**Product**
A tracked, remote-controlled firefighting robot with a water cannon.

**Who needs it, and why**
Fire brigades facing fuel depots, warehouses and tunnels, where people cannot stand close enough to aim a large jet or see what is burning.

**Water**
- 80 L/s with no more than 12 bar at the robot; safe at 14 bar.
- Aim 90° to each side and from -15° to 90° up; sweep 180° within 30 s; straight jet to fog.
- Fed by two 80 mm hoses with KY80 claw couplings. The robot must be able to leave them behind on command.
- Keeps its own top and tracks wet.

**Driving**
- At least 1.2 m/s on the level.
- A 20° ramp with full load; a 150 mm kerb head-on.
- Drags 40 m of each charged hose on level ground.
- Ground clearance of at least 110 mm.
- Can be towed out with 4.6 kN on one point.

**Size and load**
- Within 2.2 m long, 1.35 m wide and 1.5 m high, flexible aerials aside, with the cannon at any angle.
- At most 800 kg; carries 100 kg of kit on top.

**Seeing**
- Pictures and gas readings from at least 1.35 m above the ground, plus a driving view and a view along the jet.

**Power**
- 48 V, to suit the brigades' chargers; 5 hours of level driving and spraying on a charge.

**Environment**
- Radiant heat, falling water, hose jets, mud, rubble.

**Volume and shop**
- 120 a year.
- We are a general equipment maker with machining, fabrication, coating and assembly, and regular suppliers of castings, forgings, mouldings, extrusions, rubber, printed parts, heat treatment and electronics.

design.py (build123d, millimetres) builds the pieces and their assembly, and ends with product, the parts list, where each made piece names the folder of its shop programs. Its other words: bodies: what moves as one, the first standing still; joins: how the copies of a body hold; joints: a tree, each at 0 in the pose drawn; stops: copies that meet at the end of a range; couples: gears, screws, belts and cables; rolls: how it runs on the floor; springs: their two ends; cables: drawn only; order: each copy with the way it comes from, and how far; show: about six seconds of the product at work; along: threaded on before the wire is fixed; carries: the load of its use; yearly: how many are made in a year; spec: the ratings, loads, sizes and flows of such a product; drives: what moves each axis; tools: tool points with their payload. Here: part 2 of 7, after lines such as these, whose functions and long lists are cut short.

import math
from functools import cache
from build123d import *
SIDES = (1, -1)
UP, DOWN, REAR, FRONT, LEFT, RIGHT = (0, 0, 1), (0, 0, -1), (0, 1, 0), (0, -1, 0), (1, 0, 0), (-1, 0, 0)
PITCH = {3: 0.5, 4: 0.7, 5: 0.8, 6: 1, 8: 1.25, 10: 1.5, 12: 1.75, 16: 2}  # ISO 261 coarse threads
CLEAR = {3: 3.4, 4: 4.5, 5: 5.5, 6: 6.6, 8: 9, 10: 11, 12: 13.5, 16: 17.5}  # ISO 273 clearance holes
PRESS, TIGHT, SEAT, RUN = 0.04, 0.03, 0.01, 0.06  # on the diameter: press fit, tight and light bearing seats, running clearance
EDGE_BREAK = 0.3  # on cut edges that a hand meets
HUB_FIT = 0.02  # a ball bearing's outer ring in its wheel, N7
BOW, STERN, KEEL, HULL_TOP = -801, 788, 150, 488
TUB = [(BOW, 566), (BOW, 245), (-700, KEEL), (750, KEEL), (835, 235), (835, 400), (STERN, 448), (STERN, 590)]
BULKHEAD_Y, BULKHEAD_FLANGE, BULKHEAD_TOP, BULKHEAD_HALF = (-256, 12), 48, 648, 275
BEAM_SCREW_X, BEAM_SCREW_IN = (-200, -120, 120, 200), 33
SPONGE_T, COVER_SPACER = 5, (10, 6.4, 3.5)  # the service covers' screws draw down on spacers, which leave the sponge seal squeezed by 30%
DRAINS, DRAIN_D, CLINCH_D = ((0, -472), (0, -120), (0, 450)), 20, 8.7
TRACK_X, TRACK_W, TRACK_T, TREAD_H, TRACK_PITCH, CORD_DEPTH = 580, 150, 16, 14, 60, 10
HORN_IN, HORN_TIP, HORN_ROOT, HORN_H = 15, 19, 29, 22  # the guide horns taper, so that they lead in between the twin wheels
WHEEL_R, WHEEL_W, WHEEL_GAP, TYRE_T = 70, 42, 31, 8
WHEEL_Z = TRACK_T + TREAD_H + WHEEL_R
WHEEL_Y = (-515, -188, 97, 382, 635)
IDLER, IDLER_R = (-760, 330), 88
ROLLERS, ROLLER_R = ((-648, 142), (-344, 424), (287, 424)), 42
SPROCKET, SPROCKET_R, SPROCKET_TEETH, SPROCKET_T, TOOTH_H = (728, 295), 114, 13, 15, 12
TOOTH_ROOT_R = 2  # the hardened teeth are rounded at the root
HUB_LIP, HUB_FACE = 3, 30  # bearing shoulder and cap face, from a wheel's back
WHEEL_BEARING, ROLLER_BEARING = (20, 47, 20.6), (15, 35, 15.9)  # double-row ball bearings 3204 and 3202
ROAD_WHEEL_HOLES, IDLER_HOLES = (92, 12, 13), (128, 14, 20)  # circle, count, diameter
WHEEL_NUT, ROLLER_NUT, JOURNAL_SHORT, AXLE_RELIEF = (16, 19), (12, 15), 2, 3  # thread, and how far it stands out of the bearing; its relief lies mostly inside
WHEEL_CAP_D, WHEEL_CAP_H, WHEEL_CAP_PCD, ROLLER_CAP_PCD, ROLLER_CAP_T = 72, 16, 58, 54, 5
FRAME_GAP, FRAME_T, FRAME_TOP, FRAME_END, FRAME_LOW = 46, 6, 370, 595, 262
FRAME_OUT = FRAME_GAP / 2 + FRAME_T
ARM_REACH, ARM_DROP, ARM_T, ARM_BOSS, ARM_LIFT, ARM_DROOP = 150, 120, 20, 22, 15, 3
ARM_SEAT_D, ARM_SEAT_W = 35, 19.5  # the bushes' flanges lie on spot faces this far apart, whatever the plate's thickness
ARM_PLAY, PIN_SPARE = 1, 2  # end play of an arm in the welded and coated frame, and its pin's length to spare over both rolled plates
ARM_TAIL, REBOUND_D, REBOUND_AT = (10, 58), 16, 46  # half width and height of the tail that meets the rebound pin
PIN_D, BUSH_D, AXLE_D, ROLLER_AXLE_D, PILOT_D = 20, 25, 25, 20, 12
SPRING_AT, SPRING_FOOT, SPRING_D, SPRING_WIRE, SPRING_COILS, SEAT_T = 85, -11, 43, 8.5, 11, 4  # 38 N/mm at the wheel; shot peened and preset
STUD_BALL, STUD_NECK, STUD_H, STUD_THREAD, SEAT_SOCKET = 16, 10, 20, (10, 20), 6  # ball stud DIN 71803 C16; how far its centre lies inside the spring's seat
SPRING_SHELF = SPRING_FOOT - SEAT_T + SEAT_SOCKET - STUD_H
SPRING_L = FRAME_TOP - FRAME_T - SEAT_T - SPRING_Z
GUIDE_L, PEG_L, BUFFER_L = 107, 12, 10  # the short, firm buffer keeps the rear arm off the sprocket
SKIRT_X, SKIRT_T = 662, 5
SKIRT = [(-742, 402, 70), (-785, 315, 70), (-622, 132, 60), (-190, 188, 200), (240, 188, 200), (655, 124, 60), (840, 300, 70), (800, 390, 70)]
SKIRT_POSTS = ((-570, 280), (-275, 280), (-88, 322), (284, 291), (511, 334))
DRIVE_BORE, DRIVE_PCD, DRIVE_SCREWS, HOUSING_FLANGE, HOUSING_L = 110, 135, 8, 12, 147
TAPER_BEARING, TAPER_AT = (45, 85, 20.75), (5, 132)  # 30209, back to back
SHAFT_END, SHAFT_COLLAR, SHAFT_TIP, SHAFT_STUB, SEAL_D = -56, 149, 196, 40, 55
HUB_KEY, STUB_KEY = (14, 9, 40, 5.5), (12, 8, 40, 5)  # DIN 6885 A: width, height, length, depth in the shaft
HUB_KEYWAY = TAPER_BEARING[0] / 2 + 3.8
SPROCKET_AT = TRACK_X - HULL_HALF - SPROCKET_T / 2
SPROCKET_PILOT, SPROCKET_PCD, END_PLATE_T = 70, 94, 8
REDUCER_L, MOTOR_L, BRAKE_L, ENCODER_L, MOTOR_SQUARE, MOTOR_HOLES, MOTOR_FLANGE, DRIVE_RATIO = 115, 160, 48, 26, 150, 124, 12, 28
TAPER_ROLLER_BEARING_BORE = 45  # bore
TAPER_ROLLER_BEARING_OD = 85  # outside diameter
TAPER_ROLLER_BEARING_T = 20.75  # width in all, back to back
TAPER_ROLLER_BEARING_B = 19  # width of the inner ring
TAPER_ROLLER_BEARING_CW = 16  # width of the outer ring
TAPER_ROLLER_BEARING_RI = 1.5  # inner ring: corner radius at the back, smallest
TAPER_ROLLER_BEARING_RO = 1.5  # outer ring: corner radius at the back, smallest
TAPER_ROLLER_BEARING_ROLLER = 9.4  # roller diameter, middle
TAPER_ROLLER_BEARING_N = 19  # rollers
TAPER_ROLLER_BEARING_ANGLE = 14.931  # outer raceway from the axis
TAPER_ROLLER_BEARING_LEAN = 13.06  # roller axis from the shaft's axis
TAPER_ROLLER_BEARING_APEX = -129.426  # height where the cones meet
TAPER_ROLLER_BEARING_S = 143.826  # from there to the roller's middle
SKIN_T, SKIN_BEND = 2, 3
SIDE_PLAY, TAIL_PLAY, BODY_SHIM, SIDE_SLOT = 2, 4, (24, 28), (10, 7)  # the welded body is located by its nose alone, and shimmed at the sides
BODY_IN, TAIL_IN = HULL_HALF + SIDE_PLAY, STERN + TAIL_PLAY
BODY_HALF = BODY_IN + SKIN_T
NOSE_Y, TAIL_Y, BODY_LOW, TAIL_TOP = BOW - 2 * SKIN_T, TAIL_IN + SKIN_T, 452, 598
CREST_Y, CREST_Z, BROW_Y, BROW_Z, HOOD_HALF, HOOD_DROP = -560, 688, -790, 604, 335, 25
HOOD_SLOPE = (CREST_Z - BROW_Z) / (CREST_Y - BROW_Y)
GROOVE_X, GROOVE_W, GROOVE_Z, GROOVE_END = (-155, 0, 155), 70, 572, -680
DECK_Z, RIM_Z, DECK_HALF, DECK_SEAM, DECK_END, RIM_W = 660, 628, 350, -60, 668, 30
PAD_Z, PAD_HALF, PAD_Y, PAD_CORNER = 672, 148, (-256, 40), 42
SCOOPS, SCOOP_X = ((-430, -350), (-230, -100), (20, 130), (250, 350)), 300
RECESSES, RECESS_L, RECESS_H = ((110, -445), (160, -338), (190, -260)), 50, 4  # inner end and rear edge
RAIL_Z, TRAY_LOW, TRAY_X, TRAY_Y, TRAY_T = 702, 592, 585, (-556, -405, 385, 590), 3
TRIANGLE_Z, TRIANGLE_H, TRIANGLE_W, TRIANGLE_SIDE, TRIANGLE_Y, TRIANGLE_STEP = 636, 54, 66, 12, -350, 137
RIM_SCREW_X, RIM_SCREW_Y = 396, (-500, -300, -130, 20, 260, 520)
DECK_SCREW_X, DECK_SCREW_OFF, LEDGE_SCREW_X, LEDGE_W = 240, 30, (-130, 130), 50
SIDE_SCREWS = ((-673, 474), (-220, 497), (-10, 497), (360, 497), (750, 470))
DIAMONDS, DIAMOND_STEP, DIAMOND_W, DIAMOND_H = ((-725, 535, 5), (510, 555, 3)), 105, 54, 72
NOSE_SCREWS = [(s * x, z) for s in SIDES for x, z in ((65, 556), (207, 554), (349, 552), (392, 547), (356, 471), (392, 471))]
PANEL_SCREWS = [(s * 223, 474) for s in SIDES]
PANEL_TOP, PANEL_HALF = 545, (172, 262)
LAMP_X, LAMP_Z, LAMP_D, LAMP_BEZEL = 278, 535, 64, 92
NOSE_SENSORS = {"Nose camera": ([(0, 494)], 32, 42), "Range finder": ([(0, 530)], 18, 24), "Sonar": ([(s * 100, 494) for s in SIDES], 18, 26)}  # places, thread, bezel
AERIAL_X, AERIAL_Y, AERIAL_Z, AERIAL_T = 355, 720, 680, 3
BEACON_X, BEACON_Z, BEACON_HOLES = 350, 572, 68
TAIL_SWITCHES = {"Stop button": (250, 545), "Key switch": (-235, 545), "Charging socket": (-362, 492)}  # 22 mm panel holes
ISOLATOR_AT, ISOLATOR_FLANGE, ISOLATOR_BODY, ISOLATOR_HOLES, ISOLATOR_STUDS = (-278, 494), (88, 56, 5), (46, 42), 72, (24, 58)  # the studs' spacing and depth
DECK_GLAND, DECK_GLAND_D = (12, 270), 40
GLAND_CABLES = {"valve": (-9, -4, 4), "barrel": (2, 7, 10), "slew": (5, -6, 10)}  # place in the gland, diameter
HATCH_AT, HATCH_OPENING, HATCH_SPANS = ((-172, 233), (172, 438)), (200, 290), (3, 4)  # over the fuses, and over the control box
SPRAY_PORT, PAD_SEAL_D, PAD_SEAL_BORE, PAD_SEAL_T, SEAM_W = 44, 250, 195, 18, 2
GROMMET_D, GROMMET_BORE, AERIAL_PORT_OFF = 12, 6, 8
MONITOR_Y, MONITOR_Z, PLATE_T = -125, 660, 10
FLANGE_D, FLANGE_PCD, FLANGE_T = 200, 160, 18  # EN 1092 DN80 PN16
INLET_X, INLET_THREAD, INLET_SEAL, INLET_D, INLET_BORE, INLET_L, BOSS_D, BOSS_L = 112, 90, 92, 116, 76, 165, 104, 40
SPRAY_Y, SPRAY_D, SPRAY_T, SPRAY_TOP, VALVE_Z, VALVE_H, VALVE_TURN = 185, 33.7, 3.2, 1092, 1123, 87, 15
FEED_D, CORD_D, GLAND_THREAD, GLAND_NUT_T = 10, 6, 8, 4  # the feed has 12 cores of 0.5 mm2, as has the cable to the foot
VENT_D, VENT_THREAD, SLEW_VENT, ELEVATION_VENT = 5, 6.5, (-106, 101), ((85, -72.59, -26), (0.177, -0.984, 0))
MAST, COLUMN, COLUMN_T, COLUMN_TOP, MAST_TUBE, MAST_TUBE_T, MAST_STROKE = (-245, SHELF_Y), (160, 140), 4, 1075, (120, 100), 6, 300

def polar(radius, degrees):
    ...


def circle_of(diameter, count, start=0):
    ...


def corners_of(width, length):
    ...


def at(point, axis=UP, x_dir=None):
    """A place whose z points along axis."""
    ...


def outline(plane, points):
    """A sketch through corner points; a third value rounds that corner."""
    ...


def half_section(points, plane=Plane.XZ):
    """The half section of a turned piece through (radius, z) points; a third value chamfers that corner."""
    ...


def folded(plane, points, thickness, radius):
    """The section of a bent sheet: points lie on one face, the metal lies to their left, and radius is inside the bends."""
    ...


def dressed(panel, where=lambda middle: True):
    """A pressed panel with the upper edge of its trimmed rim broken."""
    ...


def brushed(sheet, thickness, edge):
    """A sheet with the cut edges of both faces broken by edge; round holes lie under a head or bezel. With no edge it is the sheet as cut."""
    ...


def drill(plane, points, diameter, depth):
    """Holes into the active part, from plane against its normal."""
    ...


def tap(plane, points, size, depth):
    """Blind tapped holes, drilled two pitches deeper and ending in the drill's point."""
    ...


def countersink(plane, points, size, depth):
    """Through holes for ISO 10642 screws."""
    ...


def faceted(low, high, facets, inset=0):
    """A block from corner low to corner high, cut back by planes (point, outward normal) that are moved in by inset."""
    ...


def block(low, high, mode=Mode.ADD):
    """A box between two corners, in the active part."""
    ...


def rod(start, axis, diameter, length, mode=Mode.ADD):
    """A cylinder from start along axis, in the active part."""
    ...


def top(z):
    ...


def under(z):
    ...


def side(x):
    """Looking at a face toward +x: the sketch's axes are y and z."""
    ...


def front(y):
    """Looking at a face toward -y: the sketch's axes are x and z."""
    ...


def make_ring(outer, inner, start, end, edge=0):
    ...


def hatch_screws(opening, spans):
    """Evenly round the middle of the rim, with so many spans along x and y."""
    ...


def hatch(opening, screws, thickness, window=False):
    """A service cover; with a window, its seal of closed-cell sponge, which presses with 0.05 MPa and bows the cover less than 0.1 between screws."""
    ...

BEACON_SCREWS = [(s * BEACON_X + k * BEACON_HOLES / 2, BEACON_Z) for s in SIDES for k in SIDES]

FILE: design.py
def make_skirt():
    with BuildPart() as skirt:
        extrude(outline(side(-SKIRT_T / 2), SKIRT), SKIRT_T)
        drill(side(SKIRT_T / 2), SKIRT_POSTS, 7, SKIRT_T)
    return skirt.part


# Suspension

def make_wheel_arm():
    with BuildPart() as arm:
        with BuildSketch(side(-ARM_T / 2)):
            with Locations((0, 0), (ARM_REACH, -ARM_DROP)):
                Circle(ARM_BOSS)
            Polygon((-10, -15), (ARM_REACH - 10, -ARM_DROP - 15), (ARM_REACH + 14, -ARM_DROP + 12), (SPRING_AT + 14, SPRING_SHELF), (SPRING_AT - 16, SPRING_SHELF), (10, 16), align=None)
            RectangleRounded(2 * ARM_TAIL[0], ARM_TAIL[1], 6, align=(Align.CENTER, Align.MIN))
        extrude(amount=ARM_T)
        drill(side(ARM_T / 2), [(0, 0)], BUSH_D, ARM_T)
        for s in SIDES:
            rod((s * ARM_SEAT_W / 2, 0, 0), (s, 0, 0), ARM_SEAT_D, ARM_T, Mode.SUBTRACT)
        drill(side(ARM_T / 2), [(ARM_REACH, -ARM_DROP)], AXLE_D, ARM_T)
        tap(top(SPRING_SHELF), [(0, SPRING_AT)], STUD_THREAD[0], STUD_THREAD[1] + 2.5)
    return arm.part


def make_arm_bush():
    out, seat, bore = (FRAME_GAP - ARM_SEAT_W - ARM_PLAY) / 2, (BUSH_D + PRESS) / 2, (PIN_D + PRESS) / 2  # the bore closes as it is pressed in
    with BuildPart() as bush:
        revolve(half_section([(bore, 0.5 - ARM_T / 2, 0.3), (seat, 0.5 - ARM_T / 2, 0.5), (seat, 0), (17, 0), (17, out, 0.5), (bore, out, 0.5)]), Axis.Z)
    return bush.part


def make_arm_pin():
    r, groove = (PIN_D - RUN) / 2, -FRAME_OUT - PIN_SPARE  # groove for a DIN 471 circlip 20 x 1.2
    with BuildPart() as pin:
        revolve(half_section([(0, groove - 4.5), (r, groove - 4.5, 1), (r, groove - 1.3), (9.5, groove - 1.3), (9.5, groove), (r, groove), (r, FRAME_OUT), (13, FRAME_OUT), (13, FRAME_OUT + 4, 1), (0, FRAME_OUT + 4)]), Axis.Z)
    return pin.part


def make_ball_stud():
    """The origin is the ball's centre."""
    size, length = STUD_THREAD
    with BuildPart() as stud:
        Sphere((STUD_BALL - RUN) / 2)
        revolve(half_section([(0, 0), (STUD_NECK / 2, 0), (STUD_NECK / 2, 4 - STUD_H), (size / 2, -STUD_H), (size / 2, -STUD_H - length, 1), (0, -STUD_H - length)]), Axis.Z)
        with BuildSketch(top(-STUD_H)):
            RegularPolygon(8, 6, major_radius=False)
        extrude(amount=6)
    return stud.part


def spring_peg(length):
    """The flange that a spring stands on, and the peg in its bore."""
    peg = SPRING_D / 2 - SPRING_WIRE - 1
    return [(SPRING_D / 2, 0, 0.5), (SPRING_D / 2, SEAT_T, 0.5), (peg, SEAT_T), (peg, SEAT_T + length, 1.5), (0, SEAT_T + length)]


def make_spring_seat():
    """It rocks on the arm's ball stud and stays square to the spring. The ball keeps within 0.8 of the guide's axis, so the coil runs clear of the guide."""
    with BuildPart() as seat:
        revolve(half_section([(0, 0), *spring_peg(PEG_L)]), Axis.Z)
        drill(under(0), [(0, 0)], STUD_BALL, SEAT_SOCKET)
        with Locations((0, 0, SEAT_SOCKET)):
            Sphere(STUD_BALL / 2, mode=Mode.SUBTRACT)
        lead_in((0, 0, 0), DOWN, STUD_BALL, 1)
    return seat.part


def make_spring_guide():
    pilot = (PILOT_D + PRESS) / 2
    with BuildPart() as guide:
        revolve(half_section([(0, -FRAME_T), (pilot, -FRAME_T, 0.5), (pilot, 0), *spring_peg(GUIDE_L)]), Axis.Z)
        tap(top(SEAT_T + GUIDE_L), [(0, 0)], 6, 14)
    return guide.part


def make_spring():
    return make_ring(SPRING_D, SPRING_D - 2 * SPRING_WIRE, 0, SPRING_L)


def make_bump_stop():
    with BuildPart() as buffer:
        revolve(half_section([(0, -10), (3, -10), (3, 0), (10, 0), (10, BUFFER_L, 2), (0, BUFFER_L)]), Axis.Z)
    return buffer.part


def axle(diameter, collar, bearing, thread, nut):
    """A fixed axle for twin wheels, pressed in up to its collar."""
    shoulder, middle, journal = WHEEL_GAP + HUB_LIP, (diameter + PRESS) / 2, (bearing[0] - SEAT) / 2
    end, core, out = shoulder + bearing[2] - JOURNAL_SHORT, thread / 2 - 0.7 * PITCH[thread], shoulder + bearing[2] + nut
    tip = [(journal, shoulder), (journal, end, 0.5), (core, end), (core, end + AXLE_RELIEF), (thread / 2, end + AXLE_RELIEF), (thread / 2, out, 1.2), (0, out)]
    with BuildPart() as shaft:
        revolve(half_section([*[(p[0], -p[1], *p[2:]) for p in tip[::-1]], (middle, -shoulder, 0.5), (middle, collar), (diameter / 2 + 2, collar), (diameter / 2 + 2, shoulder, 1.5), *tip]), Axis.Z)
    return shaft.part


def make_wheel_axle():
    return axle(AXLE_D, ARM_T / 2, WHEEL_BEARING, *WHEEL_NUT)


def make_idler_axle():
    return axle(AXLE_D, FRAME_OUT + 0.5, WHEEL_BEARING, *WHEEL_NUT)


def make_roller_axle():
    return axle(ROLLER_AXLE_D, FRAME_OUT, ROLLER_BEARING, *ROLLER_NUT)


def dished_wheel(radius, rim, holes):
    bore = (WHEEL_BEARING[1] - HUB_FIT) / 2  # the outer ring turns under the load, so it is the tight one
    with BuildPart() as wheel:
        revolve(half_section([(bore - 3, 0, 0.5), (radius, 0, 1), (radius, WHEEL_W, 1), (rim + 2, WHEEL_W), (rim, HUB_FACE), (bore, HUB_FACE, 0.5), (bore, HUB_LIP), (bore - 3, HUB_LIP)]), Axis.Z)
        drill(top(HUB_FACE), circle_of(*holes[:2]), holes[2], HUB_FACE)
        tap(top(HUB_FACE), circle_of(WHEEL_CAP_PCD, 4), 5, 12)
    return wheel.part


def make_road_wheel():
    return dished_wheel(WHEEL_R - TYRE_T, 55, ROAD_WHEEL_HOLES)


def make_idler():
    return dished_wheel(IDLER_R, 78, IDLER_HOLES)


def make_tyre():
    with BuildPart() as tyre:
        revolve(outline(Plane.XZ, [(WHEEL_R - TYRE_T, 1), (WHEEL_R, 1, 3), (WHEEL_R, WHEEL_W - 1, 3), (WHEEL_R - TYRE_T, WHEEL_W - 1)]), Axis.Z)
    return tyre.part


def make_wheel_cap():
    spigot, reach, high = (WHEEL_BEARING[1] - 0.1) / 2, HUB_LIP + WHEEL_BEARING[2] - HUB_FACE, WHEEL_CAP_H
    with BuildPart() as cap:
        revolve(half_section([(20.5, reach), (spigot, reach, 0.5), (spigot, 0), (WHEEL_CAP_D / 2, 0), (WHEEL_CAP_D / 2, high, 1.5), (0, high), (0, high - 2.5), (20.5, high - 2.5)]), Axis.Z)
        countersink(top(high), circle_of(WHEEL_CAP_PCD, 4), 5, high)
    return cap.part


def make_roller():
    bore, face = (ROLLER_BEARING[1] - HUB_FIT) / 2, WHEEL_W - ROLLER_CAP_T
    with BuildPart() as roller:
        revolve(half_section([(bore - 2.5, 0, 0.5), (ROLLER_R, 0, 2), (ROLLER_R, face, 1), (bore, face, 0.5), (bore, HUB_LIP), (bore - 2.5, HUB_LIP)]), Axis.Z)
        tap(top(face), circle_of(ROLLER_CAP_PCD, 3, 90), 5, 13)
    return roller.part


def make_roller_cap():
    spigot, reach = (ROLLER_BEARING[1] - 0.1) / 2, HUB_LIP + ROLLER_BEARING[2] - WHEEL_W + ROLLER_CAP_T
    with BuildPart() as cap:
        revolve(half_section([(15, reach), (spigot, reach, 0.5), (spigot, 0), (ROLLER_R - 3, 0), (ROLLER_R - 3, ROLLER_CAP_T, 1.5), (0, ROLLER_CAP_T), (0, -2), (15, -2)]), Axis.Z)
        countersink(top(ROLLER_CAP_T), circle_of(ROLLER_CAP_PCD, 3, 90), 5, ROLLER_CAP_T)
    return cap.part


# Track: it runs anticlockwise, seen from +x, round these wheels

TRACK_WHEELS = [(SPROCKET, SPROCKET_R), (ROLLERS[2], ROLLER_R), (ROLLERS[1], ROLLER_R), (IDLER, IDLER_R), (ROLLERS[0], ROLLER_R), ((WHEEL_Y[0], WHEEL_Z), WHEEL_R), ((WHEEL_Y[-1], WHEEL_Z), WHEEL_R)]


def track_wraps():
    """For each wheel: its centre, its radius, and the angles at which the track runs on and off."""
    normals = [math.degrees(math.atan2(b[1] - a[1], b[0] - a[0]) - math.acos((ra - rb) / math.dist(a, b))) for (a, ra), (b, rb) in zip(TRACK_WHEELS, TRACK_WHEELS[1:] + TRACK_WHEELS[:1])]
    return [(Vector(*centre), radius, normals[k - 1], normals[k - 1] + (normals[k] - normals[k - 1]) % 360) for k, (centre, radius) in enumerate(TRACK_WHEELS)]


def track_line(depth):
    """The edges of the loop that lies depth outside the track's inner face, in order."""
    arcs = [[centre + Vector(*polar(radius + depth, a)) for a in (on, (on + off) / 2, off)] for centre, radius, on, off in track_wraps()]
    return [edge for arc, after in zip(arcs, arcs[1:] + arcs[:1]) for edge in (Edge.make_three_point_arc(*arc), Edge.make_line(arc[2], after[0]))]


TRACK_LENGTH = sum(edge.length for edge in track_line(CORD_DEPTH))
TRACK_LINKS = round(TRACK_LENGTH / TRACK_PITCH)


def track_stations(shift=0):
    """One place for each link on the track's inner face: x across, y along, z outward."""
    edges, stations = track_line(CORD_DEPTH), []
    for link in range(TRACK_LINKS):
        run, k = (link + shift) * TRACK_LENGTH / TRACK_LINKS, 0
        while run > edges[k].length:
            run, k = run - edges[k].length, k + 1
        point, way = edges[k] @ (run / edges[k].length), edges[k] % (run / edges[k].length)
        stations.append(at((0, point.X, point.Y), (0, way.Y, -way.X)) * Pos(0, 0, -CORD_DEPTH))
    return stations


def make_track():
    half, tread = TRACK_W / 2, TRACK_T + TREAD_H
    loop = lambda depth: Plane.YZ * Face(Wire(track_line(depth)))
    lugs, horns = {}, {}
    for s in SIDES:
        with BuildPart() as lugs[s]:
            extrude(outline(top(TRACK_T - 5), [(s * x, y) for x, y in ((half, -16), (half, 10), (40, 12), (30, 21), (4, 21), (4, 2), (22, -4), (34, -16))]), TREAD_H + 7)
            split(bisect_by=Plane((s * half, 0, TRACK_T + 4), z_dir=(s, 0, 1.6)), keep=Keep.BOTTOM)
        with BuildPart() as horns[s]:
            extrude(outline(side(s * HORN_IN), [(-13, 3), (-5, -HORN_H), (5, -HORN_H), (13, 3)]), s * (HORN_ROOT + 2 - HORN_IN))
            split(bisect_by=Plane((s * HORN_ROOT, 0, 0), z_dir=(s * HORN_H, 0, HORN_TIP - HORN_ROOT)), keep=Keep.BOTTOM)
    with BuildPart() as track:
        extrude(loop(TRACK_T), half, dir=LEFT, both=True)
        add([place * lugs[s].part for s in SIDES for place in track_stations(0.5 + s / 4)])
        extrude(loop(tread), half + 1, dir=LEFT, both=True, mode=Mode.INTERSECT)
        extrude(loop(0), half, dir=LEFT, both=True, mode=Mode.SUBTRACT)
        add([place * horns[s].part for place in track_stations(0.5) for s in SIDES])
        with Locations(*track_stations()):
            Box(SPROCKET_T + 5, 28, 2 * TOOTH_H + 2, mode=Mode.SUBTRACT)  # pockets between the steel cores
    return track.part


# Track drive

def make_sprocket():
    with BuildPart() as wheel:
        with BuildSketch() as rim:
            Circle(SPROCKET_R)
            with PolarLocations(0, SPROCKET_TEETH):
                add(outline(Plane.XY, [(SPROCKET_R - 4, -14), (SPROCKET_R + TOOTH_H, -6, 3), (SPROCKET_R + TOOTH_H, 6, 3), (SPROCKET_R - 4, 14)]))
            fillet(rim.vertices().sort_by_distance((0, 0, 0))[:2 * SPROCKET_TEETH], TOOTH_ROOT_R)
        extrude(amount=SPROCKET_T)
        drill(top(SPROCKET_T), [(0, 0)], SPROCKET_PILOT, SPROCKET_T)
        drill(top(SPROCKET_T), circle_of(SPROCKET_PCD, 6), CLEAR[10], SPROCKET_T)
        drill(top(SPROCKET_T), circle_of(168, 6, 30), 36, SPROCKET_T)
    return wheel.part


def make_sprocket_hub():
    bore, pilot, end = TAPER_BEARING[0] / 2, (SPROCKET_PILOT - 0.1) / 2, SHAFT_TIP + 1
    with BuildPart() as hub:
        revolve(half_section([(bore, SHAFT_COLLAR, 1), (58, SHAFT_COLLAR, 1), (58, SPROCKET_AT, 0.5), (pilot, SPROCKET_AT), (pilot, end, 1), (bore, end, 1)]), Axis.Z)
        block((0, -HUB_KEY[0] / 2, SHAFT_COLLAR), (HUB_KEYWAY, HUB_KEY[0] / 2, end), Mode.SUBTRACT)
        drill(top(SPROCKET_AT), circle_of(SPROCKET_PCD, 6), 10, SPROCKET_AT - SHAFT_COLLAR)
    return hub.part


def make_end_plate():
    with BuildPart() as plate:
        Cylinder(32, END_PLATE_T, align=(Align.CENTER, Align.CENTER, Align.MIN))
        drill(top(END_PLATE_T), [(0, 0)], CLEAR[16], END_PLATE_T)
    return plate.part


KEYS = {"Hub key": (HUB_KEY, TAPER_BEARING[0] / 2 - HUB_KEY[3], (SHAFT_COLLAR + SHAFT_TIP) / 2), "Reducer key": (STUB_KEY, SHAFT_STUB / 2 - STUB_KEY[3], SHAFT_END + 24)}  # size, floor, middle


def make_drive_shaft():
    stub, journal, seat = (SHAFT_STUB - 0.02) / 2, (TAPER_BEARING[0] + TIGHT) / 2, (TAPER_BEARING[0] - 0.02) / 2
    thread = TAPER_BEARING[0] / 2  # M45 x 1.5 for a KM9 lock nut
    with BuildPart() as shaft:
        revolve(half_section([(0, SHAFT_END), (stub, SHAFT_END, 1), (stub, -7), (thread, -7, 1), (thread, TAPER_AT[0] - 1), (thread - 1.2, TAPER_AT[0] - 1), (thread - 1.2, TAPER_AT[0] + 2), (journal, TAPER_AT[0] + 2),
                              (journal, TAPER_AT[1]), (SEAL_D / 2, TAPER_AT[1]), (SEAL_D / 2, SHAFT_COLLAR, 1), (seat, SHAFT_COLLAR), (seat, SHAFT_TIP, 1), (0, SHAFT_TIP)]), Axis.Z)
        for size, floor, middle in KEYS.values():
            with BuildSketch(side(floor)):
                with Locations((0, middle)):
                    SlotOverall(size[2], size[0], rotation=90)
            extrude(amount=size[1], mode=Mode.SUBTRACT)
        tap(top(SHAFT_TIP), [(0, 0)], 16, 30)
    return shaft.part


def make_bearing_housing():
    bore, spigot, wide = (TAPER_BEARING[1] - TIGHT) / 2, (DRIVE_BORE - 0.1) / 2, TAPER_BEARING[2]
    with BuildPart() as housing:
        revolve(half_section([(bore, -10, 1), (spigot, -10, 1), (spigot, -4.4), (spigot - 1.5, -4.4), (spigot - 1.5, -1.6), (spigot, -1.6), (spigot, 0), (80, 0, 0.5), (80, HOUSING_FLANGE, 1), (52, HOUSING_FLANGE),
                              (52, HOUSING_L, 1), (bore, HOUSING_L, 1), (bore, TAPER_AT[1] - wide), (bore - 4.5, TAPER_AT[1] - wide), (bore - 4.5, TAPER_AT[0] + wide), (bore, TAPER_AT[0] + wide)]), Axis.Z)
        drill(top(HOUSING_FLANGE), circle_of(DRIVE_PCD, DRIVE_SCREWS, 22.5), CLEAR[10], HOUSING_FLANGE)
    return housing.part


def make_taper_roller_bearing_outer_ring():
    slope = math.tan(math.radians(TAPER_ROLLER_BEARING_ANGLE))
    with BuildPart() as ring:
        Cylinder(TAPER_ROLLER_BEARING_OD / 2, TAPER_ROLLER_BEARING_CW, align=(Align.CENTER, Align.CENTER, Align.MIN))
        fillet(ring.edges().filter_by(GeomType.CIRCLE).sort_by(Axis.Z)[0], TAPER_ROLLER_BEARING_RO)
        Cone(0.04 - TAPER_ROLLER_BEARING_APEX * slope, 0.04 + (TAPER_ROLLER_BEARING_CW - TAPER_ROLLER_BEARING_APEX) * slope, TAPER_ROLLER_BEARING_CW, align=(Align.CENTER, Align.CENTER, Align.MIN), mode=Mode.SUBTRACT)
    return ring.part


def make_taper_roller_bearing_inner_ring():
    half = math.radians(TAPER_ROLLER_BEARING_ANGLE - TAPER_ROLLER_BEARING_LEAN)  # the roller's own taper
    slope = math.tan(math.radians(TAPER_ROLLER_BEARING_LEAN) - half)
    long = 0.68 * TAPER_ROLLER_BEARING_B
    low, high = TAPER_ROLLER_BEARING_T - 0.87 * TAPER_ROLLER_BEARING_B, TAPER_ROLLER_BEARING_T - 0.19 * TAPER_ROLLER_BEARING_B  # the raceway lies between two ribs
    r_low, r_high = (low - TAPER_ROLLER_BEARING_APEX) * slope + 0.05, (high - TAPER_ROLLER_BEARING_APEX) * slope + 0.05
    cage = (TAPER_ROLLER_BEARING_BORE + TAPER_ROLLER_BEARING_OD) / 4 + 0.2 * TAPER_ROLLER_BEARING_ROLLER
    flare = 0.41 * TAPER_ROLLER_BEARING_B * math.tan(math.radians(TAPER_ROLLER_BEARING_LEAN))
    with BuildPart() as ring:
        with Locations((0, 0, (low + high) / 2)):
            Cone(cage - flare, cage + flare, 0.82 * TAPER_ROLLER_BEARING_B)
            Cone(cage - flare - 0.12 * TAPER_ROLLER_BEARING_ROLLER, cage + flare - 0.12 * TAPER_ROLLER_BEARING_ROLLER, 0.82 * TAPER_ROLLER_BEARING_B, mode=Mode.SUBTRACT)
        with Locations(*[Rot(0, 0, 360 * k / TAPER_ROLLER_BEARING_N) * Pos(0, 0, TAPER_ROLLER_BEARING_APEX) * Rot(0, TAPER_ROLLER_BEARING_LEAN, 0) * Pos(0, 0, TAPER_ROLLER_BEARING_S) for k in range(TAPER_ROLLER_BEARING_N)]):
            Cone((TAPER_ROLLER_BEARING_S - long / 2) * math.tan(half), (TAPER_ROLLER_BEARING_S + long / 2) * math.tan(half), long)
        with BuildSketch(Plane.XZ):
            Polygon((TAPER_ROLLER_BEARING_BORE / 2, TAPER_ROLLER_BEARING_T - TAPER_ROLLER_BEARING_B), (r_low + 0.12 * TAPER_ROLLER_BEARING_ROLLER, TAPER_ROLLER_BEARING_T - TAPER_ROLLER_BEARING_B), (r_low + 0.12 * TAPER_ROLLER_BEARING_ROLLER, low), (r_low, low), (r_high, high),
                    (r_high + 0.35 * TAPER_ROLLER_BEARING_ROLLER, high), (r_high + 0.35 * TAPER_ROLLER_BEARING_ROLLER, TAPER_ROLLER_BEARING_T), (TAPER_ROLLER_BEARING_BORE / 2, TAPER_ROLLER_BEARING_T), align=None)
        revolve(axis=Axis.Z)
        fillet(ring.edges().filter_by(GeomType.CIRCLE).group_by(Axis.Z)[-1].sort_by(SortBy.RADIUS)[0], TAPER_ROLLER_BEARING_RI)
    return ring.part


def make_lock_nut():
    with BuildPart() as nut:
        revolve(half_section([(22.5, 0), (28, 0), (32.5, 2.5), (32.5, 10), (22.5, 10)]), Axis.Z)
        with PolarLocations(32.5, 4):
            Box(5, 6, 20, mode=Mode.SUBTRACT)
    return nut.part


def make_reducer_housing():
    """z runs inward from the hull's inner face."""
    with BuildPart() as housing:
        revolve(half_section([(DRIVE_BORE / 2, 0), (80, 0), (80, 24), (71, 24), (71, REDUCER_L - 16), (26, REDUCER_L - 16), (26, 90), (60, 90), (60, 30), (35, 30), (35, 4.5), (DRIVE_BORE / 2, 4.5)]), Axis.Z)
        with BuildSketch(top(REDUCER_L - 16)):
            RectangleRounded(MOTOR_SQUARE, MOTOR_SQUARE, 12)
            Circle(26, mode=Mode.SUBTRACT)
        extrude(amount=16)
        drill(top(REDUCER_L), [(0, 0)], 110, 4)
        drill(under(0), circle_of(DRIVE_PCD, DRIVE_SCREWS, 22.5), 10, 20)
        drill(top(REDUCER_L), corners_of(MOTOR_HOLES, MOTOR_HOLES), 10, 16)
    return housing.part


def make_reducer_output():
    """The planet carrier, with a keyed hollow shaft."""
    with BuildPart() as carrier:
        revolve(half_section([(SHAFT_STUB / 2, 5, 1), (34.95, 5), (34.95, 30.1), (59, 30.1), (59, 89.9), (15, 89.9), (15, 60), (0, 60), (0, 51), (SHAFT_STUB / 2, 51)]), Axis.Z)
        block((0, -STUB_KEY[0] / 2, 0), (SHAFT_STUB / 2 + 3.3, STUB_KEY[0] / 2, 51), Mode.SUBTRACT)
    return carrier.part


def make_reducer_input():
    """The sun pinion, with its hub for the motor's shaft."""
    with BuildPart() as sun:
        revolve(half_section([(0, 60.1), (14.95, 60.1), (14.95, 90), (25.95, 90), (25.95, 110), (12, 110), (12, 78), (0, 78)]), Axis.Z)
        block((0, -4, 90), (15.3, 4, 110), Mode.SUBTRACT)
    return sun.part


def make_motor_housing():
    """z runs inward from the reducer's rear face."""
    with BuildPart() as housing:
        revolve(half_section([(12.55, -3.5), (54.95, -3.5), (54.95, 0), (72, 0), (72, MOTOR_L, 3), (10.05, MOTOR_L), (10.05, MOTOR_L - 16), (64, MOTOR_L - 16), (64, 18), (12.55, 18)]), Axis.Z)
        with BuildSketch():
            RectangleRounded(MOTOR_SQUARE, MOTOR_SQUARE, 12)
            Circle(60, mode=Mode.SUBTRACT)
        extrude(amount=MOTOR_FLANGE)
        drill(top(MOTOR_FLANGE), corners_of(MOTOR_HOLES, MOTOR_HOLES), CLEAR[10], MOTOR_FLANGE)
        block((-30, 68, 90), (30, 95, 145))  # terminal box
    return housing.part


def make_motor_stator():
    return make_ring(128, 82, 26, MOTOR_L - 24)


def make_motor_rotor():
    """Shaft and magnets, with the brake's disc and the encoder's wheel."""
    disc, end = MOTOR_L + 6, MOTOR_L + BRAKE_L + 12
    with BuildPart() as rotor:
        revolve(half_section([(0, -36), (12, -36, 1), (12, -4), (12.5, -4), (12.5, 18.1), (20, 18.1), (20, 32), (40, 32), (40, MOTOR_L - 30), (20, MOTOR_L - 30), (20, MOTOR_L - 16.1), (10, MOTOR_L - 16.1),
                              (10, disc), (48, disc), (48, disc + 9), (10, disc + 9), (10, end - 3), (22, end - 3), (22, end), (0, end)]), Axis.Z)
        block((0, -4, -24), (15, 4, -6))  # its key, DIN 6885 8 x 7
    return rotor.part


def make_motor_brake():
    with BuildPart() as brake:
        revolve(half_section([(14, 0), (64, 0), (64, BRAKE_L, 2), (14, BRAKE_L), (14, 15.3), (52, 15.3), (52, 5.7), (14, 5.7)]), Axis.Z)
    return brake.part


def make_motor_encoder():
    with BuildPart() as encoder:
        revolve(half_section([(25, 0), (30, 0), (30, ENCODER_L, 2), (0, ENCODER_L), (0, 14), (25, 14)]), Axis.Z)
    return encoder.part


# Orange body

def hood_height(y):
    return BROW_Z + HOOD_SLOPE * (y - BROW_Y)

def hood_form(inset=0, past=0):
    """What lies under the hood's skin, moved in by inset and carried on by past beyond its rim."""
    flank, fall = HOOD_DROP / (BODY_HALF - HOOD_HALF), (hood_height(GROOVE_END) - GROOVE_Z) / (GROOVE_END - NOSE_Y)
    facets = [((0, BROW_Y, BROW_Z), (0, -HOOD_SLOPE, 1)), ((0, BROW_Y, BROW_Z), (0, -1, 1))] + [((s * HOOD_HALF, BROW_Y, BROW_Z), (s * flank, -HOOD_SLOPE, 1)) for s in SIDES]
    with BuildPart(mode=Mode.PRIVATE) as form:
        add(faceted((-BODY_HALF - past, NOSE_Y - past, 500), (BODY_HALF + past, CREST_Y + past, 760), facets, inset))
        for x in GROOVE_X:
            walls = [((x, NOSE_Y, GROOVE_Z), (0, fall, -1))] + [((x + s * GROOVE_W / 2, NOSE_Y, GROOVE_Z), (s, fall, -1)) for s in SIDES]
            add(faceted((x - 75, NOSE_Y - past - 1, 500), (x + 75, CREST_Y, 760), walls, -inset), mode=Mode.SUBTRACT)
    return form.part


@cache
def make_hood():
    with BuildPart() as hood:
        add(hood_form())
        add(hood_form(SKIN_T, 5), mode=Mode.SUBTRACT)
    return dressed(hood.part)


def nose_top(drop):
    """The nose's upper edge from +x to -x, drop under the hood's front edge."""
    brow, corner = BROW_Z + NOSE_Y - BROW_Y, hood_height(NOSE_Y) - HOOD_DROP
    half = [(BODY_HALF, corner - drop - 2.3), (BODY_HALF - (brow - corner - 0.6) * (BODY_HALF - HOOD_HALF) / HOOD_DROP, brow - drop - 2.9)]
    run = brow - GROOVE_Z + 0.3
    notches = [(x + s * (GROOVE_W / 2 + 0.9 + dx), z - drop) for x in GROOVE_X[::-1] for s, dx, z in ((1, run - 1, brow - 2.9), (1, 0, GROOVE_Z - 2.3), (-1, 0, GROOVE_Z - 2.3), (-1, run - 1, brow - 2.9))]
    return half + notches + [(-x, z) for x, z in half[::-1]]


def make_nose(edge=EDGE_BREAK):
    notch = [(-PANEL_HALF[1], BODY_LOW), (-PANEL_HALF[0], PANEL_TOP, 6), (PANEL_HALF[0], PANEL_TOP, 6), (PANEL_HALF[1], BODY_LOW)]
    with BuildPart() as nose:
        extrude(outline(front(NOSE_Y), [(-BODY_HALF, BODY_LOW), *notch, (BODY_HALF, BODY_LOW), *nose_top(0)]), -SKIN_T)
        drill(front(NOSE_Y), [(s * LAMP_X, LAMP_Z) for s in SIDES], LAMP_D + 0.5, SKIN_T)
        drill(front(NOSE_Y), NOSE_SCREWS, 7, SKIN_T)
    return brushed(nose.part, SKIN_T, edge)


def make_sensor_panel(edge=EDGE_BREAK):
    """Lies behind the nose and shows in its notch."""
    face, half = front(NOSE_Y + SKIN_T), BODY_IN - 2
    with BuildPart() as panel:
        ears = [(s * (LAMP_X + k * dx), z, 4) for s in SIDES for k, dx, z in ((s, 48, TUB[0][1]), (s, 36, LAMP_Z + 45), (-s, 36, LAMP_Z + 45), (-s, 48, TUB[0][1]))]
        extrude(outline(face, [(-half, BODY_LOW), (half, BODY_LOW), (half, TUB[0][1]), *ears, (-half, TUB[0][1])]), -SKIN_T)
        drill(face, [(s * LAMP_X, LAMP_Z) for s in SIDES], LAMP_D + 0.5, SKIN_T)
        drill(face, NOSE_SCREWS + PANEL_SCREWS, 7, SKIN_T)
        for places, thread, _ in NOSE_SENSORS.values():
            drill(face, places, thread + 0.5, SKIN_T)
    return brushed(panel.part, SKIN_T, edge)


def side_panel():
    """The left side, with the ledge that carries deck and tray."""
    ledge, edge = RIM_Z - SKIN_T, lambda y: hood_height(y) - HOOD_DROP - 2.3
    with BuildPart() as panel:
        extrude(outline(side(BODY_IN), [(NOSE_Y + SKIN_T, BODY_LOW), (TAIL_IN, BODY_LOW), (TAIL_IN, TAIL_TOP - 1.3, SKIN_BEND + 1), (DECK_END, DECK_Z - 1.8), (DECK_END, ledge - 12), (CREST_Y + SKIN_T, ledge - 12), (CREST_Y + SKIN_T, edge(CREST_Y)), (CREST_Y, edge(CREST_Y)), (NOSE_Y + SKIN_T, edge(NOSE_Y + SKIN_T))]), SKIN_T)
        extrude(folded(front(DECK_END - 4), [(BODY_HALF, ledge - 12), (BODY_HALF, ledge), (BODY_HALF - RIM_W, ledge)], SKIN_T, SKIN_BEND), DECK_END - CREST_Y - 10)
        face = side(BODY_HALF)
        with BuildSketch(face):
            with Locations(*SIDE_SCREWS):
                SlotOverall(*SIDE_SLOT)
        extrude(amount=-SKIN_T, mode=Mode.SUBTRACT)
        drill(top(ledge), [(RIM_SCREW_X, y) for y in RIM_SCREW_Y], CLINCH_D, SKIN_T)
        for first, z, count in DIAMONDS:
            for y in (first + k * DIAMOND_STEP for k in range(count)):
                extrude(outline(face, [(y - DIAMOND_W / 2, z, 3), (y, z - DIAMOND_H / 2, 5), (y + DIAMOND_W / 2, z, 3), (y, z + DIAMOND_H / 2, 5)]), -SKIN_T, mode=Mode.SUBTRACT)
    return panel.part


def make_left_side(edge=EDGE_BREAK):
    return brushed(side_panel(), SKIN_T, edge)


def make_right_side(edge=EDGE_BREAK):
    return mirror(make_left_side(edge), Plane.YZ)


def make_body_shim():
    """Pushed up between hull and body at each side screw; it is cut from 1, 2 or 3 mm sheet, as the gap asks."""
    with BuildPart() as shim:
        with BuildSketch():
            RectangleRounded(*BODY_SHIM, 3)
        extrude(amount=SIDE_PLAY)
        drill(top(SIDE_PLAY), [(0, 0)], 7, SIDE_PLAY)
    return shim.part


def vent_baffle(first, z, count):
    """Spot-welded behind the diamonds; it keeps spray out."""
    with BuildPart() as baffle:
        block((0, first - 34, HULL_TOP + 8), (SKIN_T, first + (count - 1) * DIAMOND_STEP + 34, z + DIAMOND_H / 2))
    return baffle.part


def make_front_baffle():
    return vent_baffle(*DIAMONDS[0])


def make_rear_baffle():
    return vent_baffle(*DIAMONDS[1])


def make_hood_back(edge=EDGE_BREAK):
    with BuildPart() as wall:
        half = [(BODY_IN, RIM_Z - 12), (BODY_IN, CREST_Z - HOOD_DROP), (HOOD_HALF, CREST_Z)]
        extrude(outline(front(CREST_Y), half + [(-p[0], *p[1:]) for p in half[::-1]]), -SKIN_T)
    return brushed(wall.part, SKIN_T, edge)


def make_rear_rail(edge=EDGE_BREAK):
    with BuildPart() as wall:
        half = [(BODY_IN, RIM_Z - 12), (BODY_IN, DECK_Z), (DECK_HALF, RAIL_Z, 5)]
        extrude(outline(front(DECK_END), half + [(-p[0], *p[1:]) for p in half[::-1]]), -SKIN_T)
    return brushed(wall.part, SKIN_T, edge)


def make_deck_ledge():
    """Welded to the hood's back and to the rear rail; the deck lies on it."""
    with BuildPart() as ledge:
        extrude(folded(side(-180), [(LEDGE_W + 10, 0), (0, 0), (0, -30)], SKIN_T, SKIN_BEND), 360)
        drill(top(0), [(x, LEDGE_W - 6) for x in LEDGE_SCREW_X], CLINCH_D, SKIN_T)
    return ledge.part


TAIL_SLOPE = Plane((0, TAIL_Y, TAIL_TOP), x_dir=LEFT, z_dir=(0, DECK_Z - 1 - TAIL_TOP, TAIL_Y - DECK_END - SKIN_T - 1))
AERIAL_PORTS = [(s * AERIAL_X, (AERIAL_Y - AERIAL_PORT_OFF - TAIL_Y) / TAIL_SLOPE.z_dir.Z) for s in SIDES]


def make_tail(edge=EDGE_BREAK):
    with BuildPart() as tail:
        extrude(folded(side(-BODY_HALF), [(TAIL_Y, BODY_LOW), (TAIL_Y, TAIL_TOP), (DECK_END + SKIN_T + 1, DECK_Z - 1)], SKIN_T, SKIN_BEND), 2 * BODY_HALF)
        inside = front(TAIL_IN)
        with BuildSketch(inside):
            with Locations((0, BODY_LOW)):
                RectangleRounded(2 * INLET_X + INLET_D + 10, 2 * (TAIL_TOP - BODY_LOW - 14), 20)
            with Locations(ISOLATOR_AT):
                RectangleRounded(ISOLATOR_FLANGE[0] + 6, ISOLATOR_FLANGE[1] + 6, 15)
        extrude(amount=-SKIN_T, mode=Mode.SUBTRACT)
        drill(inside, TAIL_SWITCHES.values(), 22.5, SKIN_T)
        drill(inside, BEACON_SCREWS, CLINCH_D, SKIN_T)
        drill(inside, [(s * BEACON_X, BEACON_Z - 25) for s in SIDES], 12, SKIN_T)
        drill(TAIL_SLOPE, AERIAL_PORTS, GROMMET_D, SKIN_T)
    return brushed(tail.part, SKIN_T, edge)


def make_aerial_bracket():
    reach = AERIAL_Y - DECK_END - SKIN_T
    with BuildPart() as bracket:
        extrude(folded(side(-22), [(reach + 20, 0), (0, 0), (0, -19)], AERIAL_T, AERIAL_T), 44)
        drill(top(0), [(0, reach)], 16.5, AERIAL_T)
    return bracket.part


def deck_form(inset, start, end, past=0):
    """What lies under the deck's skin from y = start to end, moved in by inset and carried on by past beyond its rim."""
    low, high = (-BODY_HALF - past, start - past, 580), (BODY_HALF + past, end + past, 700)
    flat = lambda z: [((0, 0, z), UP)]
    pad = [((0, y, PAD_Z), (0, s, 1.4)) for y, s in zip(PAD_Y, (-1, 1))] + [((s * PAD_HALF, 0, PAD_Z), (s, 0, 1.4)) for s in SIDES]
    pad += [((k * PAD_HALF, y - s * PAD_CORNER, PAD_Z), (k, s, 2)) for y, s in zip(PAD_Y, (-1, 1)) for k in SIDES]
    with BuildPart(mode=Mode.PRIVATE) as form:
        add(faceted(low, high, flat(DECK_Z) + [((s * DECK_HALF, 0, DECK_Z), (s, 0, 1)) for s in SIDES], inset))
        for s in SIDES:
            for y0, y1 in (SCOOPS if s > 0 else SCOOPS[:-1]):
                if start < y0 < end:
                    walls = [((s * SCOOP_X, y, DECK_Z), (-s * 0.4, k, -1)) for y, k in ((y0, -0.7), (y1, 0.7), (y0, 0))]
                    add(faceted((s * 350 - 90, y0 - 60, 580), (s * 350 + 90, y1 + 60, 700), walls, -inset), mode=Mode.SUBTRACT)
            for x, y in RECESSES:
                if start < y < end:
                    walls = [((0, 0, DECK_Z - RECESS_H), DOWN), ((s * x, 0, DECK_Z), (-s, 0, -1.4)), ((0, y, DECK_Z), (0, 1, -1.4)), ((0, y - RECESS_L, DECK_Z), (0, -1, -1.4))]
                    add(faceted((s * 250 - 190, y - RECESS_L - 20, 580), (s * 250 + 190, y + 20, DECK_Z + 5), walls, -inset), mode=Mode.SUBTRACT)
        if start < PAD_Y[1] and end > PAD_Y[0]:
            add(faceted((low[0], low[1], DECK_Z - 6), high, flat(PAD_Z) + pad, inset))
        add(faceted(low, high, flat(RIM_Z), inset))
    return form.part


DECK_SPANS = {"front": (CREST_Y + SKIN_T + SEAM_W, DECK_SEAM - SEAM_W / 2), "rear": (DECK_SEAM + SEAM_W / 2, DECK_END - SEAM_W)}
LEDGE_SCREW_Y = (CREST_Y + SKIN_T + LEDGE_W - 6, DECK_END - LEDGE_W + 6)
DECK_SCREWS = [(s * DECK_SCREW_X, DECK_SEAM + k * DECK_SCREW_OFF) for k in (-1, 1) for s in SIDES] + [(x, y) for y in LEDGE_SCREW_Y for x in LEDGE_SCREW_X]
RIM_SCREWS = [(s * RIM_SCREW_X, y) for s in SIDES for y in RIM_SCREW_Y]
HATCH_SCREWS = hatch_screws(HATCH_OPENING, HATCH_SPANS)
DECK_OPENINGS = ((MAST, (COLUMN[0] + 4, COLUMN[1] + 4), 6), *[(place, HATCH_OPENING, 10) for place in HATCH_AT])  # place, size, corner


def deck_holes(half):
    """Places and diameters."""
    start, end = DECK_SPANS[half]
    holes = [((0, SPRAY_Y), SPRAY_PORT), (DECK_GLAND, DECK_GLAND_D + 0.5)] + [(p, 7) for p in DECK_SCREWS + RIM_SCREWS] + [((x + dx, y + dy), CLINCH_D) for x, y in HATCH_AT for dx, dy in HATCH_SCREWS]
    return [((0, MONITOR_Y), FLANGE_D + 4)] + [(p, d) for p, d in holes if start < p[1] < end]


def deck(half):
    with BuildPart() as panel:
        add(deck_form(0, *DECK_SPANS[half]))
        add(deck_form(SKIN_T, *DECK_SPANS[half], 0.5), mode=Mode.SUBTRACT)
        for place, diameter in deck_holes(half):
            drill(top(PAD_Z), [place], diameter, 60)
        if half == "front":  # open to the rear, so that it comes off with the monitor in place
            block((-FLANGE_D / 2 - 2, MONITOR_Y, DECK_Z), (FLANGE_D / 2 + 2, DECK_SEAM, PAD_Z), Mode.SUBTRACT)
        else:
            with BuildSketch(top(DECK_Z - 5)):
                for place, size, corner in DECK_OPENINGS:
                    with Locations(place):
                        RectangleRounded(*size, corner)
            extrude(amount=10, mode=Mode.SUBTRACT)
    return dressed(panel.part, lambda middle: math.isclose(abs(middle.X), BODY_HALF))  # its ends lie in sealant


def make_deck_hatch(edge=EDGE_BREAK):
    return brushed(hatch(HATCH_OPENING, HATCH_SCREWS, SKIN_T), SKIN_T, edge)


def make_hatch_gasket():
    return hatch(HATCH_OPENING, HATCH_SCREWS, SPONGE_T, window=True)


def make_pad_seal():
    """At its free size: it stretches over the flange, and the deck and the monitor's plate squeeze it by a third."""
    high = PAD_Z - SKIN_T / 2
    return make_ring(PAD_SEAL_D, PAD_SEAL_BORE, high - PAD_SEAL_T, high)


def make_front_deck():
    return deck("front")


def make_rear_deck():
    return deck("rear")


def sealant_bead(middle):
    """What fills a seam of the deck."""
    span = (middle - SEAM_W / 2, middle + SEAM_W / 2)
    with BuildPart() as bead:
        add(deck_form(0, *span))
        add(deck_form(SKIN_T, *span, 0.5), mode=Mode.SUBTRACT)
    return Pos(0, -middle, 0) * bead.part


def make_end_seal():
    return sealant_bead(DECK_END - SEAM_W / 2)


def make_seam_seal():
    return split(sealant_bead(DECK_SEAM), side(FLANGE_D / 2 + 2))


TRAY_PLAN = list(zip((BODY_HALF + 3, TRAY_X, TRAY_X, BODY_HALF + 3), TRAY_Y))


def tray_wall():
    """The left rail, welded round its tray's floor."""
    half = TRIANGLE_W / 2
    window = [(-half, 0, 3), (half, 0, 3), (half, TRIANGLE_SIDE, 3), (0, TRIANGLE_H + 3, 6), (-half, TRIANGLE_SIDE, 3)]
    with BuildPart() as wall:
        extrude(folded(top(TRAY_LOW), TRAY_PLAN, TRAY_T, 4), RAIL_Z - TRAY_LOW)
        corners = [Vector(x, y, TRIANGLE_Z) for x, y in TRAY_PLAN]
        along = [(70, 160), [TRIANGLE_Y + k * TRIANGLE_STEP - TRAY_Y[1] for k in range(6)], (85, 185)]
        for start, end, spots in zip(corners, corners[1:], along):
            way = (end - start).normalized()
            for spot in spots:
                extrude(outline(Plane(start + way * spot, x_dir=way, z_dir=way.cross(Vector(UP))), window), -TRAY_T, mode=Mode.SUBTRACT)
    return wall.part


def make_left_rail(edge=EDGE_BREAK):
    return brushed(tray_wall(), TRAY_T, edge)


def make_right_rail(edge=EDGE_BREAK):
    return mirror(make_left_rail(edge), Plane.YZ)


def make_tray_floor(edge=EDGE_BREAK):
    """Lies inside the rail and on the deck's rim; its slots drain it."""
    inside = folded(Plane.XY, TRAY_PLAN, TRAY_T, 4)
    with BuildPart() as floor:
        with BuildSketch():
            add(outline(Plane.XY, [(RIM_SCREW_X - 11, TRAY_Y[0] + 4), (BODY_HALF + 6, TRAY_Y[0] + 4), (TRAY_X - 1, TRAY_Y[1] + 1), (TRAY_X - 1, TRAY_Y[2] - 1), (BODY_HALF + 5, TRAY_Y[3] - 4), (RIM_SCREW_X - 11, TRAY_Y[3] - 4)]))
            add(inside, mode=Mode.SUBTRACT)
            with Locations(*[(500, TRAY_Y[1] + 15 + k * TRIANGLE_STEP) for k in range(6)]):
                SlotOverall(90, 16, rotation=42, mode=Mode.SUBTRACT)
        extrude(amount=TRAY_T)
        drill(top(TRAY_T), [(RIM_SCREW_X, y) for y in RIM_SCREW_Y], 7, TRAY_T)
    return brushed(floor.part, TRAY_T, edge)


def make_tray_end():
    """Closes the tray between its rail and the hood's crest."""
    edge, low = BODY_HALF + 1, RIM_Z + 1
    with BuildPart() as plate:
        extrude(outline(front(TRAY_T / 2), [(HOOD_HALF, CREST_Z, 5), (HOOD_HALF, DECK_Z + 2), (DECK_HALF + 1, DECK_Z + 2), (DECK_HALF + DECK_Z + 3 - low, low), (edge, low), (edge, CREST_Z)]), TRAY_T)
    return plate.part


# Lamps, sensors and switches: z points out of the panel

def barrel_sensor(thread, bezel, depth, high=4):
    with BuildPart() as sensor:
        revolve(half_section([(0, -depth), (thread / 2, -depth, 1), (thread / 2, 0), (bezel / 2, 0), (bezel / 2, high, 1.2), (0.36 * bezel, high), (0.36 * bezel, 0.5), (0, 0.5)]), Axis.Z)
    return sensor.part


def lens(bezel, leds=0, high=2.5):
    with BuildPart() as glass:
        rod((0, 0, 0.5), UP, 0.72 * bezel, high - 0.5)
        if leds:
            drill(top(high), circle_of(0.36 * bezel if leds < 5 else 0.56 * bezel, leds, 90), 0.2 * bezel if leds < 5 else 0.09 * bezel, 1)
        if leds != 3:
            drill(top(high), [(0, 0)], 0.3 * bezel, 1)
    return glass.part


def make_beacon_cup():
    """z points up; its lugs lie on the tail at y = 0."""
    with BuildPart() as cup:
        rod((0, 36, -38), UP, 52, 80)
        rod((0, 36, 42), UP, 64, 18)
        block((-BEACON_HOLES / 2 - 8, 0, -34), (BEACON_HOLES / 2 + 8, 4, 8))
        block((-12, 0, -34), (12, 14, 8))
        drill(front(0), [(s * BEACON_HOLES / 2, 0) for s in SIDES], CLEAR[6], 4)
    return cup.part


def make_beacon_dome():
    with BuildPart() as dome:
        revolve(outline(Plane.XZ, [(0, 0), (29, 0), (29, 50, 28), (0, 50)]), Axis.Z)
        with PolarLocations(30, 8):
            Box(4, 3, 80, mode=Mode.SUBTRACT)
    return dome.part


def whip(coil, length):
    with BuildPart() as aerial:
        revolve(half_section([(0, -14), (8, -14), (8, 0), (12, 0), (12, 20, 2), (6, 24), (3.5, 95), (1.5, 100), (1.5, coil), (5, coil + 3), (5, coil + 55), (1.5, coil + 58), (1.5, length), (0, length)]), Axis.Z)
    return aerial.part


def panel_unit(neck, head, high, depth):
    with BuildPart() as unit:
        revolve(half_section([(0, -depth), (11, -depth, 1), (11, 0), (15, 0), (15, 6), (neck / 2, 6), (neck / 2, high - 10), (head / 2, high - 10), (head / 2, high, 3), (0, high)]), Axis.Z)
    return unit.part


def make_grommet(hole, bore, panel):
    lip = 0.6 * hole
    with BuildPart() as grommet:
        revolve(half_section([(bore / 2, -panel - 3, 1), (lip, -panel - 3, 1), (lip, -panel), (hole / 2, -panel), (hole / 2, 0), (lip, 0), (lip, 3, 1), (bore / 2, 3, 1)]), Axis.Z)
    return grommet.part


def make_blind_plug(hole, panel):
    lip = 0.6 * hole
    with BuildPart() as plug:
        revolve(half_section([(0, -panel - 2), (lip, -panel - 2, 1), (lip, -panel), (hole / 2, -panel), (hole / 2, 0), (lip, 0), (lip, 1, 0.5), (4, 1), (4, -panel), (0, -panel)]), Axis.Z)
    return plug.part


def make_cable_gland(size, flats, high, cord):
    """Its cap squeezes a rubber ring onto the cord, which seals and grips it."""
    bore, cap = cord / 2 + 0.25, flats / 2 - 0.5
    with BuildPart() as gland:
        revolve(half_section([(bore, -GLAND_THREAD), (size / 2, -GLAND_THREAD, 0.5), (size / 2, 0), (cap, 0), (cap, high, 3), (cord / 2, high), (cord / 2, high - 6), (bore, high - 6)]), Axis.Z)
        for z in (0, high - 10):
            with BuildSketch(top(z)):
                RegularPolygon(flats / 2, 6, major_radius=False)
                Circle(size / 2, mode=Mode.SUBTRACT)
            extrude(amount=5)
    return gland.part


def make_case_vent():
    """A sealed gear case breathes through it, so that it draws no water in when a jet chills it."""
    with BuildPart() as vent:
        revolve(half_section([(0, -VENT_THREAD), (VENT_D / 2, -VENT_THREAD, 0.5), (VENT_D / 2, 0), (4, 0), (4, 2.5, 1.5), (0, 2.5)]), Axis.Z)
    return vent.part


def make_deck_gland():
    with BuildPart() as gland:
        revolve(half_section([(0, -12), (DECK_GLAND_D / 2, -12, 1), (DECK_GLAND_D / 2, 0), (22, 0), (22, 24, 5), (0, 24)]), Axis.Z)
        with BuildSketch():
            RegularPolygon(23, 6, major_radius=False)
        extrude(amount=6)
        for x, y, diameter in GLAND_CABLES.values():
            drill(top(24), [(x, y)], diameter + 0.4, 36)
    return gland.part


# Pipework

def make_monitor_plate():
    with BuildPart() as plate:
        with BuildSketch():
            with Locations((0, sum(BULKHEAD_Y) / 2 - MONITOR_Y)):
                RectangleRounded(2 * BULKHEAD_HALF - 10, BULKHEAD_Y[1] - BULKHEAD_Y[0], 15)
        extrude(amount=PLATE_T)
        drill(top(PLATE_T), [(0, 0)], FLANGE_D + 0.4, PLATE_T)
        countersink(top(PLATE_T), [(x, y - MONITOR_Y) for x, y in BEAM_SCREWS], 6, PLATE_T)
        drill(top(PLATE_T), [(x, y - MONITOR_Y) for x, y in DECK_SCREWS[:4]], 6, PLATE_T)
    return plate.part


BEAM_SCREWS = [(x, y + s * BEAM_SCREW_IN) for y, s in zip(BULKHEAD_Y, SIDES) for x in BEAM_SCREW_X]
